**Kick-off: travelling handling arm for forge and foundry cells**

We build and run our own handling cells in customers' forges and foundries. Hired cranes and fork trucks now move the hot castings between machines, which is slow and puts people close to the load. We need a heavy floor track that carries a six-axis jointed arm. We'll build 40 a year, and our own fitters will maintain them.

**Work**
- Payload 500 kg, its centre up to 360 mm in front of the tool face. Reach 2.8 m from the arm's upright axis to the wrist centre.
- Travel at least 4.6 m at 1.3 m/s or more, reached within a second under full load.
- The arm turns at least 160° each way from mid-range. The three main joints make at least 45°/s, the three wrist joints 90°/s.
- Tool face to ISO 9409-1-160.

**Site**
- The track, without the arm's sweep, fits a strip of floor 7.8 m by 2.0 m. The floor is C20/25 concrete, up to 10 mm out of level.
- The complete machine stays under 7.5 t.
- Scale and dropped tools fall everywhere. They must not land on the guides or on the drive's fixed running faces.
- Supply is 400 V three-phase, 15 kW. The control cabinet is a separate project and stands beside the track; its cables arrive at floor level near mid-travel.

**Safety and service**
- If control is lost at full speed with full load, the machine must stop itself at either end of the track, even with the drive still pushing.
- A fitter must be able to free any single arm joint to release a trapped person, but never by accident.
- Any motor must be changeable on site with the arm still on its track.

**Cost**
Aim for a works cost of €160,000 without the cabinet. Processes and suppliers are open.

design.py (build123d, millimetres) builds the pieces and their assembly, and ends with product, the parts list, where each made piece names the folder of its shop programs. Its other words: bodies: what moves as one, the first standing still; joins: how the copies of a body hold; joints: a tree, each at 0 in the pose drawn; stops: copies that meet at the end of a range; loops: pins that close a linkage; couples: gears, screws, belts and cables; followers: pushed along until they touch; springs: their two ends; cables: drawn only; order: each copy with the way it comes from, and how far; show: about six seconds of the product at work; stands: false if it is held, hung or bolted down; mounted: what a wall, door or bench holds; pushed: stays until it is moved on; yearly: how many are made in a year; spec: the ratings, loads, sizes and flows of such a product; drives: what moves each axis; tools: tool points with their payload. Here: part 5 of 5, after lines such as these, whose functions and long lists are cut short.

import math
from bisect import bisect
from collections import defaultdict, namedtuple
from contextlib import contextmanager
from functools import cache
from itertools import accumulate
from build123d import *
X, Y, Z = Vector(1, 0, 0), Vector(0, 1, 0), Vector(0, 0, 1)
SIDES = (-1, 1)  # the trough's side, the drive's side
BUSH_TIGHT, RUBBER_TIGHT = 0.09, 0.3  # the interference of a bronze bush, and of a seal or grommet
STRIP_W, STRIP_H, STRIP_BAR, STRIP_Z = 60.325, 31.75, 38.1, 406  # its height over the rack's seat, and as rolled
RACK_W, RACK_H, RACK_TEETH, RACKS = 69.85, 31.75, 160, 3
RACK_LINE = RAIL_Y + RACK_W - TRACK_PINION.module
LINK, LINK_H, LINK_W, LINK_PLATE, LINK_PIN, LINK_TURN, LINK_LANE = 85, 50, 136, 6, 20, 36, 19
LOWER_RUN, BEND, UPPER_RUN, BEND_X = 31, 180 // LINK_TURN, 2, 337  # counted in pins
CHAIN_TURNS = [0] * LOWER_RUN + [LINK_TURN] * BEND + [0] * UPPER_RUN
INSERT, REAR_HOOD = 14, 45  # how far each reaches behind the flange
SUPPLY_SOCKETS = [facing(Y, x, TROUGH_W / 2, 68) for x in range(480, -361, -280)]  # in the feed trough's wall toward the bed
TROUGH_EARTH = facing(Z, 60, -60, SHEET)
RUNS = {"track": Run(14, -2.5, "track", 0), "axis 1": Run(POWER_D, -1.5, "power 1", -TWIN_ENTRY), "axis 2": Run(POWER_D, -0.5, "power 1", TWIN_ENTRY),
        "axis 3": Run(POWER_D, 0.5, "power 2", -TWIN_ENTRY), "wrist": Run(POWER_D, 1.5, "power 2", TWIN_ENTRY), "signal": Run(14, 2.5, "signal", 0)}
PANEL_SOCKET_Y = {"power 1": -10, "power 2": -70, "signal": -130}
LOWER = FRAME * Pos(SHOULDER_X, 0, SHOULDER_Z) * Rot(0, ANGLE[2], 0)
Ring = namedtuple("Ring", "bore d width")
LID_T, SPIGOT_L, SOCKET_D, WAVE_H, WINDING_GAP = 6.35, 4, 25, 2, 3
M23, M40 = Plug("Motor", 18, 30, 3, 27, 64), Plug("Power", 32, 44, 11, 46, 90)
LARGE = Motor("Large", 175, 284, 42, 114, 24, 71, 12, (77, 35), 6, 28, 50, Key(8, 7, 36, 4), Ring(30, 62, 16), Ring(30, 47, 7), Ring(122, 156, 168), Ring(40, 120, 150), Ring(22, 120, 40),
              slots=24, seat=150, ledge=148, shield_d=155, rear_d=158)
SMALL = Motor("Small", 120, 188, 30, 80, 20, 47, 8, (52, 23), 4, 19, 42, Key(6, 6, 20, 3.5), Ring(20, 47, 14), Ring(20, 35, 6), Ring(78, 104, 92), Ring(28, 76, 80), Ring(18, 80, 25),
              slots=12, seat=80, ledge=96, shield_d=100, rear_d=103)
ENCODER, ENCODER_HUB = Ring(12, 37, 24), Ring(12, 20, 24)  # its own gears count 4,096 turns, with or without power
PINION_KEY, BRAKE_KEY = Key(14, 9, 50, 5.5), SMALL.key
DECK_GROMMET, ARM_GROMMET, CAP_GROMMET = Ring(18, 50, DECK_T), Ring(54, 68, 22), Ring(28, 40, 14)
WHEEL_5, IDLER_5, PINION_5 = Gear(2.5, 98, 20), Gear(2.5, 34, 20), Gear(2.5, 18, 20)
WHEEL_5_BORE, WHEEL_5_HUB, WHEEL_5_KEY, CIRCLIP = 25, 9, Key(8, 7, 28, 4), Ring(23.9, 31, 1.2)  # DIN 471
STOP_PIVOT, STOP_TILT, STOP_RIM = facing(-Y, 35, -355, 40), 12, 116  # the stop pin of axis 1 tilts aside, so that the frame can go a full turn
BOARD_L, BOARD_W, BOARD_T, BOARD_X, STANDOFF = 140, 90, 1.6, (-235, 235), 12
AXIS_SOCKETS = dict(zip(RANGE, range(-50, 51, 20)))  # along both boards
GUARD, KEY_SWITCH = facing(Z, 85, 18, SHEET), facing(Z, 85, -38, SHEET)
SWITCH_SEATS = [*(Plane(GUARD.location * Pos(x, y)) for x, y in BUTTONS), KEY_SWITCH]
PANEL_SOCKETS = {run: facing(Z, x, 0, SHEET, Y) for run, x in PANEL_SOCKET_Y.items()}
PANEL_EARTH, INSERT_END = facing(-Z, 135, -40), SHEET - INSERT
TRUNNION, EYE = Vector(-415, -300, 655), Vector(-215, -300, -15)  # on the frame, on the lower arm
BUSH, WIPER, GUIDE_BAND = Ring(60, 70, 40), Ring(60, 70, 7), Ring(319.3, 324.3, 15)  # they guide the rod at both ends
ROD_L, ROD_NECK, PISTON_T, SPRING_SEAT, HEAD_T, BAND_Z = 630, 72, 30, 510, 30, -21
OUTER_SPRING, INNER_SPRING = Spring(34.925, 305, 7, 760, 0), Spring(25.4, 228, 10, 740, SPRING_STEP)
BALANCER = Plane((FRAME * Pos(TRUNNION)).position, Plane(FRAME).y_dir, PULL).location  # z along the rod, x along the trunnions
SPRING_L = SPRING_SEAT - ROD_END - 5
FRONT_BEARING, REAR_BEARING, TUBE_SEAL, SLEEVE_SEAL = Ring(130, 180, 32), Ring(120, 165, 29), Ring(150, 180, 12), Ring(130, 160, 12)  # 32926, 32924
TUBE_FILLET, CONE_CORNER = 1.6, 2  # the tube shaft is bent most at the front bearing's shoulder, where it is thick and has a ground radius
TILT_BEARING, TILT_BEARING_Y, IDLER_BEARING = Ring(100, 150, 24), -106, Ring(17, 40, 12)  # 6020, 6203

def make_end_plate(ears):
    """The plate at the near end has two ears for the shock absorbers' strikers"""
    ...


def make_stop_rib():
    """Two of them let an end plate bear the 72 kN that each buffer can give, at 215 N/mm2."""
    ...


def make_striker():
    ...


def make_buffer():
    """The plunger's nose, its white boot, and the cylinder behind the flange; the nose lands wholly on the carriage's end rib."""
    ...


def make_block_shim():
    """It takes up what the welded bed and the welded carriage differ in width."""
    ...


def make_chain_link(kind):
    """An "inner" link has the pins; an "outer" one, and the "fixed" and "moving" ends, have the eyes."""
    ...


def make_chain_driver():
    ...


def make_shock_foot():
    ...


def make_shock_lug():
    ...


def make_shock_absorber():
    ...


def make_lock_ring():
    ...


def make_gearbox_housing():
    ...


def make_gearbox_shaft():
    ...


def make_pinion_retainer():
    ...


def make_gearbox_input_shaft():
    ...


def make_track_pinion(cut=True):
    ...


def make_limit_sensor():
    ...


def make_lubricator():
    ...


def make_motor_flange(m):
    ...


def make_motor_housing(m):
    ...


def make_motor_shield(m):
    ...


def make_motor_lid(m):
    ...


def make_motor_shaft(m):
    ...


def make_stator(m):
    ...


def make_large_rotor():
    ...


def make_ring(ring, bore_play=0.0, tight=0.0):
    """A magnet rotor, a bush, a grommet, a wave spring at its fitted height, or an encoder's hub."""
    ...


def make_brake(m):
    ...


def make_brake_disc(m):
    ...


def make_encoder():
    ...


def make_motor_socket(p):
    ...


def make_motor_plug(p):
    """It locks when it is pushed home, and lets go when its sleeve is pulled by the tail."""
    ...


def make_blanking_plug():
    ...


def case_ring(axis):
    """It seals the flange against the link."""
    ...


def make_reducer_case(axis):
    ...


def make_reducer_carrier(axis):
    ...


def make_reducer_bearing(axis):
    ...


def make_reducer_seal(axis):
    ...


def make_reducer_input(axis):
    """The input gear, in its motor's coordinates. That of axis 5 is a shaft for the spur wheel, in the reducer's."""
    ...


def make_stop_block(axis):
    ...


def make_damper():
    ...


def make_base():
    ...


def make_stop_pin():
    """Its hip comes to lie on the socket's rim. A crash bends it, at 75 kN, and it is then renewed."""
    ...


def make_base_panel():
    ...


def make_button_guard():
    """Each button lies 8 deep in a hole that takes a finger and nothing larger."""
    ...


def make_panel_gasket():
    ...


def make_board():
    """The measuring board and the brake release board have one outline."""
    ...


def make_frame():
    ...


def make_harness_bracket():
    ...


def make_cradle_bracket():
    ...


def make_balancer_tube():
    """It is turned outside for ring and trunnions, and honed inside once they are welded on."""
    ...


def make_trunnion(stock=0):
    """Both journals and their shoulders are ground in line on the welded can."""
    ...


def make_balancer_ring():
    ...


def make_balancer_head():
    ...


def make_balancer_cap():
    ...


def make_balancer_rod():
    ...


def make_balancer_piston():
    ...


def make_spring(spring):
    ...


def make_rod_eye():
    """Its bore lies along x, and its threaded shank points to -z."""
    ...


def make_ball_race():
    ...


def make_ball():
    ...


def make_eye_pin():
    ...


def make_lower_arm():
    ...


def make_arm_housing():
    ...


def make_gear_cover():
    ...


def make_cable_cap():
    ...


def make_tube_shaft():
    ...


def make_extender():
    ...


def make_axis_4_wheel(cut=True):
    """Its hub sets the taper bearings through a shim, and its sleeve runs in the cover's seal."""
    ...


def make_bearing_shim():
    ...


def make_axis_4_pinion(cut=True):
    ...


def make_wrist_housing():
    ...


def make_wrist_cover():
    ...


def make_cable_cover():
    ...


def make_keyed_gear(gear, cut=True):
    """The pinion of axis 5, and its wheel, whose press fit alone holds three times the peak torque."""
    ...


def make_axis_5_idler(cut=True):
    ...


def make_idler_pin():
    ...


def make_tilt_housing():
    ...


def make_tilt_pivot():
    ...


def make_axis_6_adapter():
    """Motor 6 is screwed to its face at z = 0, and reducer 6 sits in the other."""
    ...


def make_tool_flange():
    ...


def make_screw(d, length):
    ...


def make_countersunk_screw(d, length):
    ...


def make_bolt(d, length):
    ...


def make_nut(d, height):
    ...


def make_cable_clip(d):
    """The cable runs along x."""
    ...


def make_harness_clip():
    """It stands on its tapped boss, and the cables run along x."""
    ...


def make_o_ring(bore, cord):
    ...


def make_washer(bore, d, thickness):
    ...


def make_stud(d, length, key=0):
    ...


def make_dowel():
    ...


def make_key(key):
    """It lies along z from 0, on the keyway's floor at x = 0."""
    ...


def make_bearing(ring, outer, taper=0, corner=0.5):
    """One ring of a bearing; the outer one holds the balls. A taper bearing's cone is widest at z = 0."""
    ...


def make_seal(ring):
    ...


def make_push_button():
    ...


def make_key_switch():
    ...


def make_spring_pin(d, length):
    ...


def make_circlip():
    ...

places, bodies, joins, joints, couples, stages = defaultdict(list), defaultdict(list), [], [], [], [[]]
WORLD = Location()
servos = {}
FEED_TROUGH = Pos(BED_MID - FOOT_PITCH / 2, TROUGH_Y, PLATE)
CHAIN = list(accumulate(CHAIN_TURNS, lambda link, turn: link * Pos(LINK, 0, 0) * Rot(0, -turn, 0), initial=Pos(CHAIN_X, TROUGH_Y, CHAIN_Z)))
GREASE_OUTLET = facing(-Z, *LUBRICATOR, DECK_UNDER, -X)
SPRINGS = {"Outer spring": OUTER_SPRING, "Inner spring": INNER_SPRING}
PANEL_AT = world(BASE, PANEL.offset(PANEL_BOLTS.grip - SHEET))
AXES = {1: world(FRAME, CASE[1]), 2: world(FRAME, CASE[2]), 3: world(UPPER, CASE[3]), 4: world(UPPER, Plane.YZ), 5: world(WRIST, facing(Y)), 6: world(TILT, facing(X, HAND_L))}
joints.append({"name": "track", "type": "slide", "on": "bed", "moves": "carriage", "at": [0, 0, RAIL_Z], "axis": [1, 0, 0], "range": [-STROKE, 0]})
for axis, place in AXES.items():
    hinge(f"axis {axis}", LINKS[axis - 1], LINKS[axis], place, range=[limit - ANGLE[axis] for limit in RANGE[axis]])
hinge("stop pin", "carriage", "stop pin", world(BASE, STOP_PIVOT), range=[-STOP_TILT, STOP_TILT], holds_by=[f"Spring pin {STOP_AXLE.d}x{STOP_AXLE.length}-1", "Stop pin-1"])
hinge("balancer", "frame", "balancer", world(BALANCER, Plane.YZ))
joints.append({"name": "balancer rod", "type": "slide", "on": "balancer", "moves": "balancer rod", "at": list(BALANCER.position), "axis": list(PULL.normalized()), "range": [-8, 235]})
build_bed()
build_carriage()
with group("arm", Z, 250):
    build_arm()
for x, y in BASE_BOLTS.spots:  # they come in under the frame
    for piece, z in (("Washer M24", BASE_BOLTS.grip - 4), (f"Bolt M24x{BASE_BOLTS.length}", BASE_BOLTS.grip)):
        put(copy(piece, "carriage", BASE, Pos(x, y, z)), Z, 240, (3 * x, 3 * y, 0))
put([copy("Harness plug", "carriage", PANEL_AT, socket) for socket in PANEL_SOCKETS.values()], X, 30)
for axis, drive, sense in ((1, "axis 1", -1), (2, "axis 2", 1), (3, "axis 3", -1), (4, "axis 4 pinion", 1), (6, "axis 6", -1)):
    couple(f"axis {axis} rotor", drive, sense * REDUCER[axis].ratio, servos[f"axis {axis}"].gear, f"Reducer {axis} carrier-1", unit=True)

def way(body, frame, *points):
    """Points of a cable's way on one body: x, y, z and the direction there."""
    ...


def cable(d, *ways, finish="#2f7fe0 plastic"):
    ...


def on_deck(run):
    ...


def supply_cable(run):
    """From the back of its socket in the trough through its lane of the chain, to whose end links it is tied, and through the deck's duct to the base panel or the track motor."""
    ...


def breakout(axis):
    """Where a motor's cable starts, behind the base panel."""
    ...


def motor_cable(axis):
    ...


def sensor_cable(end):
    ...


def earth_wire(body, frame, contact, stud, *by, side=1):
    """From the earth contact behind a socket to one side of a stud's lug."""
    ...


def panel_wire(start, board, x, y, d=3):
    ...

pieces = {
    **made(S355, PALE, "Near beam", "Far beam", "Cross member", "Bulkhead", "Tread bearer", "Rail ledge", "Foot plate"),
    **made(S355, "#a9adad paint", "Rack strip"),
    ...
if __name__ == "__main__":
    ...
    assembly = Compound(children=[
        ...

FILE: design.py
        *[place * make_ring(DECK_GROMMET, tight=RUBBER_TIGHT) for place in places["Deck grommet"]],  # Deck grommet

        *[place * make_block_shim() for place in places["Block shim"]],  # Block shim
        *[place * make_screw(16, 50) for place in places["Screw M16x50"]],  # Screw M16x50
        *[place * make_dowel() for place in places["Dowel"]],  # Dowel
        *[place * make_end_plate(True) for place in places["Near end plate"]],  # Near end plate
        *[place * make_stop_rib() for place in places["Stop rib"]],  # Stop rib
        *[place * make_buffer() for place in places["Buffer"]],  # Buffer
        *[place * make_screw(8, 40) for place in places["Screw M8x40"]],  # Screw M8x40
        *[place * make_striker() for place in places["Striker"]],  # Striker
        *[place * make_screw(20, 60) for place in places["Screw M20x60"]],  # Screw M20x60
        *[place * make_screw(20, 50) for place in places["Screw M20x50"]],  # Screw M20x50
        *[place * make_end_plate(False) for place in places["Far end plate"]],  # Far end plate
        *[place * make_shock_foot() for place in places["Shock foot"]],  # Shock foot
        *[place * make_shock_lug() for place in places["Shock lug"]],  # Shock lug
        *[place * make_screw(10, 30) for place in places["Screw M10x30"]],  # Screw M10x30
        *[place * make_shock_absorber() for place in places["Shock absorber"]],  # Shock absorber
        *[place * make_lock_ring() for place in places["Lock ring"]],  # Lock ring
        *[place * make_nut(12, 6) for place in places["Thin nut M12"]],  # Thin nut M12
        *[place * make_limit_sensor() for place in places["Limit sensor"]],  # Limit sensor
        *[place * make_lubricator() for place in places["Lubricator"]],  # Lubricator
        *[place * make_gearbox_housing() for place in places["Gearbox housing"]],  # Gearbox housing
        *[place * make_gearbox_shaft() for place in places["Gearbox output shaft"]],  # Gearbox output shaft
        *[place * make_gearbox_input_shaft() for place in places["Gearbox input shaft"]],  # Gearbox input shaft
        *[place * make_key(PINION_KEY) for place in places["Key 14x50"]],  # Key 14x50
        *[place * make_track_pinion() for place in places["Track pinion"]],  # Track pinion
        *[place * make_pinion_retainer() for place in places["Pinion retainer"]],  # Pinion retainer
        *[place * make_countersunk_screw(6, 16) for place in places["Countersunk screw M6x16"]],  # Countersunk screw M6x16
        *[place * make_motor_flange(LARGE) for place in places["Large motor flange"]],  # Large motor flange
        *[place * make_seal(LARGE.seal) for place in places["Large motor seal"]],  # Large motor seal
        *[place * make_motor_shaft(LARGE) for place in places["Large motor shaft"]],  # Large motor shaft
        *[place * make_large_rotor() for place in places["Large motor rotor"]],  # Large motor rotor
        *[place * make_bearing(LARGE.bearing, False) for place in places["Large motor bearing inner ring"]],  # Large motor bearing inner ring
        *[place * make_bearing(LARGE.bearing, True) for place in places["Large motor bearing outer ring"]],  # Large motor bearing outer ring
        *[place * make_key(SMALL.key) for place in places["Key 6x20"]],  # Key 6x20
        *[place * make_motor_housing(LARGE) for place in places["Large motor housing"]],  # Large motor housing
        *[place * make_stator(LARGE) for place in places["Large motor stator"]],  # Large motor stator
        *[place * make_screw(6, 25) for place in places["Screw M6x25"]],  # Screw M6x25
        *[place * make_ring(Ring(LARGE.bearing.d - 10, LARGE.bearing.d - 1, WAVE_H)) for place in places["Large motor wave spring"]],  # Large motor wave spring
        *[place * make_motor_shield(LARGE) for place in places["Large motor shield"]],  # Large motor shield
        *[place * make_countersunk_screw(6, 25) for place in places["Countersunk screw M6x25"]],  # Countersunk screw M6x25
        *[place * make_brake_disc(LARGE) for place in places["Large motor brake disc"]],  # Large motor brake disc
        *[place * make_brake(LARGE) for place in places["Large motor brake"]],  # Large motor brake
        *[place * make_brake_disc(LARGE) for place in places["Light brake disc"]],  # Light brake disc
        *[place * make_brake(LARGE) for place in places["Light brake"]],  # Light brake
        *[place * make_screw(6, 50) for place in places["Screw M6x50"]],  # Screw M6x50
        *[place * make_ring(ENCODER_HUB) for place in places["Encoder hub"]],  # Encoder hub
        *[place * make_encoder() for place in places["Encoder"]],  # Encoder
        *[place * make_screw(3, 8) for place in places["Screw M3x8"]],  # Screw M3x8
        *[place * make_motor_socket(M40) for place in places["Power socket"]],  # Power socket
        *[place * make_motor_socket(M23) for place in places["Motor socket"]],  # Motor socket
        *[place * make_blanking_plug() for place in places["Blanking plug"]],  # Blanking plug
        *[place * make_motor_lid(LARGE) for place in places["Large motor lid"]],  # Large motor lid
        *[place * make_o_ring(*LARGE.o_ring[1:]) for place in places["Large motor O-ring"]],  # Large motor O-ring
        *[place * make_key(LARGE.key) for place in places["Key 8x36"]],  # Key 8x36
        *[place * make_screw(12, 40) for place in places["Screw M12x40"]],  # Screw M12x40
        *[place * make_screw(12, 35) for place in places["Screw M12x35"]],  # Screw M12x35
        *[place * make_motor_plug(M40) for place in places["Power plug"]],  # Power plug
        *[place * make_motor_plug(M23) for place in places["Motor plug"]],  # Motor plug
        *[place * make_chain_link("fixed") for place in places["Chain fixed end"]],  # Chain fixed end
        *[place * make_chain_link("moving") for place in places["Chain moving end"]],  # Chain moving end
        *[place * make_chain_link("inner") for place in places["Chain inner link"]],  # Chain inner link
        *[place * make_chain_link("outer") for place in places["Chain outer link"]],  # Chain outer link
        *[place * make_chain_driver() for place in places["Chain driver"]],  # Chain driver
        *[place * make_screw(8, 20) for place in places["Screw M8x20"]],  # Screw M8x20
        *[place * make_frame() for place in places["Frame"]],  # Frame
        *[place * make_stud(10, 8, 5) for place in places["Oil plug"]],  # Oil plug
        *[place * make_cable_clip(36) for place in places["Cable clip 36"]],  # Cable clip 36
        *[place * make_harness_bracket() for place in places["Harness bracket"]],  # Harness bracket
        *[place * make_harness_clip() for place in places["Harness clip"]],  # Harness clip
        *[place * make_seal(SLEEVE_SEAL) for place in places["Sleeve seal"]],  # Sleeve seal
        *[place * make_reducer_case(1) for place in places["Reducer 1 case"]],  # Reducer 1 case
        *[place * make_reducer_carrier(1) for place in places["Reducer 1 carrier"]],  # Reducer 1 carrier
        *[place * make_reducer_seal(1) for place in places["Reducer 1 seal"]],  # Reducer 1 seal
        *[place * make_reducer_bearing(1) for place in places["Reducer 1 main bearing"]],  # Reducer 1 main bearing
        *[place * make_o_ring(*case_ring(1)[1:]) for place in places["Reducer 1 O-ring"]],  # Reducer 1 O-ring
        *[place * make_screw(16, 55) for place in places["Screw M16x55"]],  # Screw M16x55
        *[place * make_base() for place in places["Base"]],  # Base
        *[place * make_screw(20, 70) for place in places["Screw M20x70"]],  # Screw M20x70
        *[place * make_stop_pin() for place in places["Stop pin"]],  # Stop pin
        *[place * make_spring_pin(20, 100) for place in places["Spring pin 20x100"]],  # Spring pin 20x100
        *[place * make_stop_block(2) for place in places["Shoulder stop"]],  # Shoulder stop
        *[place * make_stop_block(3) for place in places["Elbow stop"]],  # Elbow stop
        *[place * make_damper() for place in places["Damper"]],  # Damper
        *[place * make_screw(16, 120) for place in places["Screw M16x120"]],  # Screw M16x120
        *[place * make_screw(16, 110) for place in places["Screw M16x110"]],  # Screw M16x110
        *[place * make_reducer_case(2) for place in places["Reducer 2 case"]],  # Reducer 2 case
        *[place * make_reducer_carrier(2) for place in places["Reducer 2 carrier"]],  # Reducer 2 carrier
        *[place * make_reducer_seal(2) for place in places["Reducer 2 seal"]],  # Reducer 2 seal
        *[place * make_reducer_bearing(2) for place in places["Reducer 2 main bearing"]],  # Reducer 2 main bearing
        *[place * make_o_ring(*case_ring(2)[1:]) for place in places["Reducer 2 O-ring"]],  # Reducer 2 O-ring
        *[place * make_screw(16, 70) for place in places["Screw M16x70"]],  # Screw M16x70
        *[place * make_reducer_input(1) for place in places["Reducer 1 input gear"]],  # Reducer 1 input gear
        *[place * make_reducer_input(2) for place in places["Reducer 2 input gear"]],  # Reducer 2 input gear
        *[place * make_lower_arm() for place in places["Lower arm"]],  # Lower arm
        *[place * make_ring(ARM_GROMMET, tight=RUBBER_TIGHT) for place in places["Arm grommet"]],  # Arm grommet
        *[place * make_screw(16, 60) for place in places["Screw M16x60"]],  # Screw M16x60
        *[place * make_ball_race() for place in places["Trunnion bearing race"]],  # Trunnion bearing race
        *[place * make_ball() for place in places["Trunnion bearing ball"]],  # Trunnion bearing ball
        *[place * make_ring(BUSH, tight=BUSH_TIGHT) for place in places["Rod bush"]],  # Rod bush
        *[place * make_seal(WIPER) for place in places["Rod wiper"]],  # Rod wiper
        *[place * make_ring(GUIDE_BAND) for place in places["Guide band"]],  # Guide band
        *[place * make_balancer_tube() for place in places["Balancer tube"]],  # Balancer tube
        *[place * make_balancer_head() for place in places["Balancer head"]],  # Balancer head
        *[place * make_balancer_ring() for place in places["Balancer ring"]],  # Balancer ring
        *[place * make_trunnion() for place in places["Trunnion"]],  # Trunnion
        *[place * make_spring(OUTER_SPRING) for place in places["Outer spring"]],  # Outer spring
        *[place * make_spring(INNER_SPRING) for place in places["Inner spring"]],  # Inner spring
        *[place * make_balancer_rod() for place in places["Balancer rod"]],  # Balancer rod
        *[place * make_rod_eye() for place in places["Rod eye"]],  # Rod eye
        *[place * make_ball() for place in places["Rod eye ball"]],  # Rod eye ball
        *[place * make_balancer_piston() for place in places["Balancer piston"]],  # Balancer piston
        *[place * make_bolt(24, 60) for place in places["Bolt M24x60"]],  # Bolt M24x60
        *[place * make_balancer_cap() for place in places["Balancer cap"]],  # Balancer cap
        *[place * make_stud(16, 16, 8) for place in places["Cap plug"]],  # Cap plug
        *[place * make_cradle_bracket() for place in places["Cradle bracket"]],  # Cradle bracket
        *[place * make_screw(20, 80) for place in places["Screw M20x80"]],  # Screw M20x80
        *[place * make_eye_pin() for place in places["Eye pin"]],  # Eye pin
        *[place * make_screw(16, 140) for place in places["Screw M16x140"]],  # Screw M16x140
        *[place * make_arm_housing() for place in places["Arm housing"]],  # Arm housing
        *[place * make_reducer_case(3) for place in places["Reducer 3 case"]],  # Reducer 3 case
        *[place * make_reducer_carrier(3) for place in places["Reducer 3 carrier"]],  # Reducer 3 carrier
        *[place * make_reducer_seal(3) for place in places["Reducer 3 seal"]],  # Reducer 3 seal
        *[place * make_reducer_bearing(3) for place in places["Reducer 3 main bearing"]],  # Reducer 3 main bearing
        *[place * make_o_ring(*case_ring(3)[1:]) for place in places["Reducer 3 O-ring"]],  # Reducer 3 O-ring
        *[place * make_bearing(FRONT_BEARING, True, 4) for place in places["Front taper bearing outer ring"]],  # Front taper bearing outer ring
        *[place * make_bearing(REAR_BEARING, True, 4) for place in places["Rear taper bearing outer ring"]],  # Rear taper bearing outer ring
        *[place * make_tube_shaft() for place in places["Tube shaft"]],  # Tube shaft
        *[place * make_seal(TUBE_SEAL) for place in places["Tube seal"]],  # Tube seal
        *[place * make_bearing(FRONT_BEARING, False, 4, CONE_CORNER) for place in places["Front taper bearing inner ring"]],  # Front taper bearing inner ring
        *[place * make_bearing(REAR_BEARING, False, 4) for place in places["Rear taper bearing inner ring"]],  # Rear taper bearing inner ring
        *[place * make_reducer_case(4) for place in places["Reducer 4 case"]],  # Reducer 4 case
        *[place * make_reducer_carrier(4) for place in places["Reducer 4 carrier"]],  # Reducer 4 carrier
        *[place * make_reducer_seal(4) for place in places["Reducer 4 seal"]],  # Reducer 4 seal
        *[place * make_reducer_bearing(4) for place in places["Reducer 4 main bearing"]],  # Reducer 4 main bearing
        *[place * make_o_ring(*case_ring(4)[1:]) for place in places["Reducer 4 O-ring"]],  # Reducer 4 O-ring
        *[place * make_screw(8, 35) for place in places["Screw M8x35"]],  # Screw M8x35
        *[place * make_bearing_shim() for place in places["Bearing shim"]],  # Bearing shim
        *[place * make_axis_4_wheel() for place in places["Axis 4 wheel"]],  # Axis 4 wheel
        *[place * make_axis_4_pinion() for place in places["Axis 4 pinion"]],  # Axis 4 pinion
        *[place * make_spring_pin(12, 50) for place in places["Spring pin 12x50"]],  # Spring pin 12x50
        *[place * make_spring_pin(10, 32) for place in places["Spring pin 10x32"]],  # Spring pin 10x32
        *[place * make_gear_cover() for place in places["Gear cover"]],  # Gear cover
        *[place * make_cable_cap() for place in places["Cable cap"]],  # Cable cap
        *[place * make_ring(CAP_GROMMET, tight=RUBBER_TIGHT) for place in places["Cap grommet"]],  # Cap grommet
        *[place * make_screw(6, 30) for place in places["Screw M6x30"]],  # Screw M6x30
        *[place * make_reducer_input(3) for place in places["Reducer 3 input gear"]],  # Reducer 3 input gear
        *[place * make_reducer_input(4) for place in places["Reducer 4 input gear"]],  # Reducer 4 input gear
        *[place * make_wrist_housing() for place in places["Wrist housing"]],  # Wrist housing
        *[place * make_tilt_housing() for place in places["Tilt housing"]],  # Tilt housing
        *[place * make_axis_6_adapter() for place in places["Axis 6 adapter"]],  # Axis 6 adapter
        *[place * make_motor_flange(SMALL) for place in places["Small motor flange"]],  # Small motor flange
        *[place * make_seal(SMALL.seal) for place in places["Small motor seal"]],  # Small motor seal
        *[place * make_motor_shaft(SMALL) for place in places["Small motor shaft"]],  # Small motor shaft
        *[place * make_ring(SMALL.rotor) for place in places["Small motor rotor"]],  # Small motor rotor
        *[place * make_bearing(SMALL.bearing, False) for place in places["Small motor bearing inner ring"]],  # Small motor bearing inner ring
        *[place * make_bearing(SMALL.bearing, True) for place in places["Small motor bearing outer ring"]],  # Small motor bearing outer ring
        *[place * make_motor_housing(SMALL) for place in places["Small motor housing"]],  # Small motor housing
        *[place * make_stator(SMALL) for place in places["Small motor stator"]],  # Small motor stator
        *[place * make_screw(4, 25) for place in places["Screw M4x25"]],  # Screw M4x25
        *[place * make_ring(Ring(SMALL.bearing.d - 10, SMALL.bearing.d - 1, WAVE_H)) for place in places["Small motor wave spring"]],  # Small motor wave spring
        *[place * make_motor_shield(SMALL) for place in places["Small motor shield"]],  # Small motor shield
        *[place * make_countersunk_screw(4, 20) for place in places["Countersunk screw M4x20"]],  # Countersunk screw M4x20
        *[place * make_brake_disc(SMALL) for place in places["Small motor brake disc"]],  # Small motor brake disc
        *[place * make_brake(SMALL) for place in places["Small motor brake"]],  # Small motor brake
        *[place * make_screw(4, 35) for place in places["Screw M4x35"]],  # Screw M4x35
        *[place * make_motor_lid(SMALL) for place in places["Small motor lid"]],  # Small motor lid
        *[place * make_countersunk_screw(4, 16) for place in places["Countersunk screw M4x16"]],  # Countersunk screw M4x16
        *[place * make_o_ring(*SMALL.o_ring[1:]) for place in places["Small motor O-ring"]],  # Small motor O-ring
        *[place * make_reducer_input(6) for place in places["Reducer 6 input gear"]],  # Reducer 6 input gear
        *[place * make_screw(8, 30) for place in places["Screw M8x30"]],  # Screw M8x30
        *[place * make_reducer_case(6) for place in places["Reducer 6 case"]],  # Reducer 6 case
        *[place * make_reducer_carrier(6) for place in places["Reducer 6 carrier"]],  # Reducer 6 carrier
        *[place * make_reducer_seal(6) for place in places["Reducer 6 seal"]],  # Reducer 6 seal
        *[place * make_reducer_bearing(6) for place in places["Reducer 6 main bearing"]],  # Reducer 6 main bearing
        *[place * make_o_ring(*case_ring(6)[1:]) for place in places["Reducer 6 O-ring"]],  # Reducer 6 O-ring
        *[place * make_screw(8, 60) for place in places["Screw M8x60"]],  # Screw M8x60
        *[place * make_spring_pin(8, 55) for place in places["Spring pin 8x55"]],  # Spring pin 8x55
        *[place * make_tool_flange() for place in places["Tool flange"]],  # Tool flange
        *[place * make_screw(10, 25) for place in places["Screw M10x25"]],  # Screw M10x25
        *[place * make_reducer_case(5) for place in places["Reducer 5 case"]],  # Reducer 5 case
        *[place * make_reducer_carrier(5) for place in places["Reducer 5 carrier"]],  # Reducer 5 carrier
        *[place * make_reducer_seal(5) for place in places["Reducer 5 seal"]],  # Reducer 5 seal
        *[place * make_reducer_bearing(5) for place in places["Reducer 5 main bearing"]],  # Reducer 5 main bearing
        *[place * make_o_ring(*case_ring(5)[1:]) for place in places["Reducer 5 O-ring"]],  # Reducer 5 O-ring
        *[place * make_reducer_input(5) for place in places["Reducer 5 input gear"]],  # Reducer 5 input gear
        *[place * make_screw(10, 35) for place in places["Screw M10x35"]],  # Screw M10x35
        *[place * make_screw(10, 90) for place in places["Screw M10x90"]],  # Screw M10x90
        *[place * make_tilt_pivot() for place in places["Tilt pivot"]],  # Tilt pivot
        *[place * make_bearing(TILT_BEARING, False) for place in places["Tilt bearing inner ring"]],  # Tilt bearing inner ring
        *[place * make_bearing(TILT_BEARING, True) for place in places["Tilt bearing outer ring"]],  # Tilt bearing outer ring
        *[place * make_screw(8, 50) for place in places["Screw M8x50"]],  # Screw M8x50
        *[place * make_keyed_gear(PINION_5) for place in places["Axis 5 pinion"]],  # Axis 5 pinion
        *[place * make_keyed_gear(WHEEL_5) for place in places["Axis 5 wheel"]],  # Axis 5 wheel
        *[place * make_key(WHEEL_5_KEY) for place in places["Key 8x28"]],  # Key 8x28
        *[place * make_circlip() for place in places["Circlip"]],  # Circlip
        *[place * make_idler_pin() for place in places["Idler pin"]],  # Idler pin
        *[place * make_axis_5_idler() for place in places["Axis 5 idler"]],  # Axis 5 idler
        *[place * make_bearing(IDLER_BEARING, False) for place in places["Idler bearing inner ring"]],  # Idler bearing inner ring
        *[place * make_bearing(IDLER_BEARING, True) for place in places["Idler bearing outer ring"]],  # Idler bearing outer ring
        *[place * make_washer(10.5, 20, 2) for place in places["Washer M10"]],  # Washer M10
        *[place * make_wrist_cover() for place in places["Wrist cover"]],  # Wrist cover
        *[place * make_cable_cover() for place in places["Cable cover"]],  # Cable cover
        *[place * make_screw(5, 12) for place in places["Screw M5x12"]],  # Screw M5x12
        *[place * make_extender() for place in places["Extender"]],  # Extender
        *[place * make_panel_gasket() for place in places["Panel gasket"]],  # Panel gasket
        *[place * make_base_panel() for place in places["Base panel"]],  # Base panel
        *[place * make_washer(3, 4.2, STANDOFF) for place in places["Standoff"]],  # Standoff
        *[place * make_board() for place in places["Measuring board"]],  # Measuring board
        *[place * make_board() for place in places["Brake release board"]],  # Brake release board
        *[place * make_push_button() for place in places["Brake release button"]],  # Brake release button
        *[place * make_key_switch() for place in places["Key switch"]],  # Key switch
        *[place * make_button_guard() for place in places["Button guard"]],  # Button guard
        *[place * make_screw(4, 20) for place in places["Screw M4x20"]],  # Screw M4x20
        *[place * make_washer(25, 44, 4) for place in places["Washer M24"]],  # Washer M24
        *[place * make_bolt(24, 100) for place in places["Bolt M24x100"]],  # Bolt M24x100
    ])


def rolled(n):
    """The energy chain rolled on by n links, and the carriage by twice as many."""
    first = LOWER_RUN + 1 - n
    pins = {f"chain {k}": LINK_TURN * (first <= k < first + BEND) - turn for k, turn in enumerate(CHAIN_TURNS[:-1], 1) if k not in (first + 1, first + BEND - 1)}
    return {"track": -2 * n * LINK, **pins}


TRAVEL = [{"move": rolled(n), "seconds": 0.12, "steady": True} for n in range(1, 21)]
# Rated, peak and speed. A large motor gives 50 N m (100 at the amplifier's limit), a small one 11 (31); a reducer passes on 85%. Axes 4 to 6 and the track are held to what their gears bear.
# With 500 kg held still 360 mm before the flange, axes 4 and 5 carry 3,030 N m, axis 3 12,500, and axis 2, less the balancer, 14,500 (16,200 bent over backward).
DRIVES = {"track": (7000, 14000, 1500), "axis 1": (9300, 18700, 75), "axis 2": (16300, 32600, 50), "axis 3": (12900, 25900, 55), "axis 4": (3100, 5100, 100), "axis 5": (3100, 5400, 100),
          "axis 6": (1000, 2500, 160)}

product = {
    "name": "Heavy floor track with a six-axis arm",
    "yearly": 40,
    "pieces": pieces,
    "bodies": bodies,
    "joins": joins,
    "joints": joints,
    "couples": couples,
    "loops": [{"between": ["balancer rod", "lower arm"], "at": list((LOWER * Pos(EYE)).position), "axis": list(Plane(LOWER).y_dir)},
              {"between": [f"link {len(CHAIN) - 2}", "carriage"], "at": list(CHAIN[-1].position), "axis": [0, 1, 0]}],
    "stops": [{"joint": "stop pin", "at": side * STOP_TILT, "between": ["Stop pin-1", "Base-1"]} for side in SIDES],
    "followers": [{"joint": "stop pin", "between": ["Stop pin-1", "Frame-1"], "pushed": True}],
    "springs": [{"copy": f"{piece}-1", "from": ["balancer", list((BALANCER * Pos(0, 0, SPRING_SEAT - spring.step)).position)],
                 "to": ["balancer rod", list((BALANCER * Pos(0, 0, SPRING_SEAT - SPRING_L + spring.step)).position)]} for piece, spring in SPRINGS.items()],
    "drives": [{"joint": name, "by": [servos[name].stator, servos[name].rotor], "rated": rated, "peak": peak, "speed": speed, "brake": True} for name, (rated, peak, speed) in DRIVES.items()],
    "tools": [{"on": "Tool flange-1", "at": list(AXES[6].position), "payload_kg": 500}],  # with its centre up to 360 mm before the flange
    # The cabinet, which is left out, holds the main switch and fuses, the seven amplifiers, the contactors and the two-channel stop circuit of the cell's fence.
    #   Its four leads plug into the free sockets in the feed trough's wall.
    # 400 V, 3 phases and earth a motor: 26 A (peak 53 A) on 6 mm2 for axes 1 to 3, 19 A (37 A) on 4 mm2 for the track, 18 A (30 A) on 2.5 mm2 for axis 4, 10 A (22 A) on 1 mm2 for axes 5 and 6.
    #   The large motor is wound for 1.9 N m an ampere and induces 386 V at 3,360 rpm; the small one for 1.1, and induces 368 V at 5,540 rpm.
    #   Axes 1, 2 and 3 each have a cable through the chain (4 G 6), and axes 4 to 6 share the wrist cable (4 G 2.5 and 6 x 1).
    #   They end in pairs in power plugs 1 (axes 1 and 2) and 2 (axes 3 to 6) outside the base panel (70 A), and from there one hybrid cable takes phases, earth, brake pair
    #   and encoder pairs to each motor's plug (75 A; 30 A on axes 4 to 6). The track motor has its own hybrid cable through the chain. Bed and base each have an earth stud.
    # 24 V 6 A for the brakes, and the line from the cabinet's brake contactor: signal cable, brake release board (8 A fuse, key switch, a button and a clamped output for each brake), hybrid cables.
    #   With the power off, a 24 V battery box plugs into the signal socket instead, and feeds the buttons alone.
    # 24 V 0.4 A for measuring: signal cable, measuring board, which feeds each encoder with 5 V and hands its data pair on to its amplifier, and the two limit sensors to the stop circuit.
    "cables": [
        *map(supply_cable, RUNS),
        *map(motor_cable, AXES),
        *map(sensor_cable, SIDES),
        *[panel_wire(seat.offset(-20).origin, 1, x, -30) for seat, x in zip(SWITCH_SEATS, AXIS_SOCKETS.values())],
        panel_wire(KEY_SWITCH.offset(-20).origin, 1, 24, 30, 5),
        *[panel_wire((PANEL_SOCKET_Y["signal"], 30 * board - 15, INSERT_END), board, 0, 30, 6) for board in (0, 1)],
        *[panel_wire(breakout(axis), 0, x, -30, 4) for axis, x in AXIS_SOCKETS.items()],  # encoder pairs
        *[panel_wire(breakout(axis), 1, x, -17, 4) for axis, x in AXIS_SOCKETS.items()],  # brake pairs
        earth_wire("bed", FEED_TROUGH, SUPPLY_SOCKETS[1].offset(-REAR_HOOD), TROUGH_EARTH),
        earth_wire("carriage", PANEL_AT, PANEL_SOCKETS["power 1"].offset(-INSERT), PANEL_EARTH, (40, -25, -55, X), (110, -15, -55, X), (135, -12, -20, -Z), side=-1),
        cable(6, way("carriage", GREASE_OUTLET, (22, 0, 9, X)), on_deck("grease"),
              way("carriage", WORLD, (95, 555, 450, (-1, -0.5, -2)), (50, RACK_LINE + 7.5, STRIP_Z - RACK_H / 2, (-1, -1, -1))), finish="white plastic"),  # grease hose to the mesh
    ],
    "order": stages[0],
    "show": [{"move": {"axis 1": -30, "axis 2": 55, "axis 3": -30, "axis 4": 35, "axis 5": -15}, "seconds": 1.4},
             {"move": {"axis 2": 15, "axis 3": -45, "axis 5": 40}, "seconds": 1},
             *TRAVEL,
             {"move": {"axis 1": 120, "axis 2": 50, "axis 3": -40, "axis 4": 125, "axis 5": -85, "axis 6": 180}, "seconds": 2.2}],
    "stands": False,
    "mounted": [name for name in bodies["bed"] if "floor plate" in name],
    # The mass is an estimate: an arm of 2,400 kg, a carriage of 850 kg, and 350 kg for each metre of bed.
    "spec": {"grams": 5600000, "volts": 400, "watts": 15000},
}
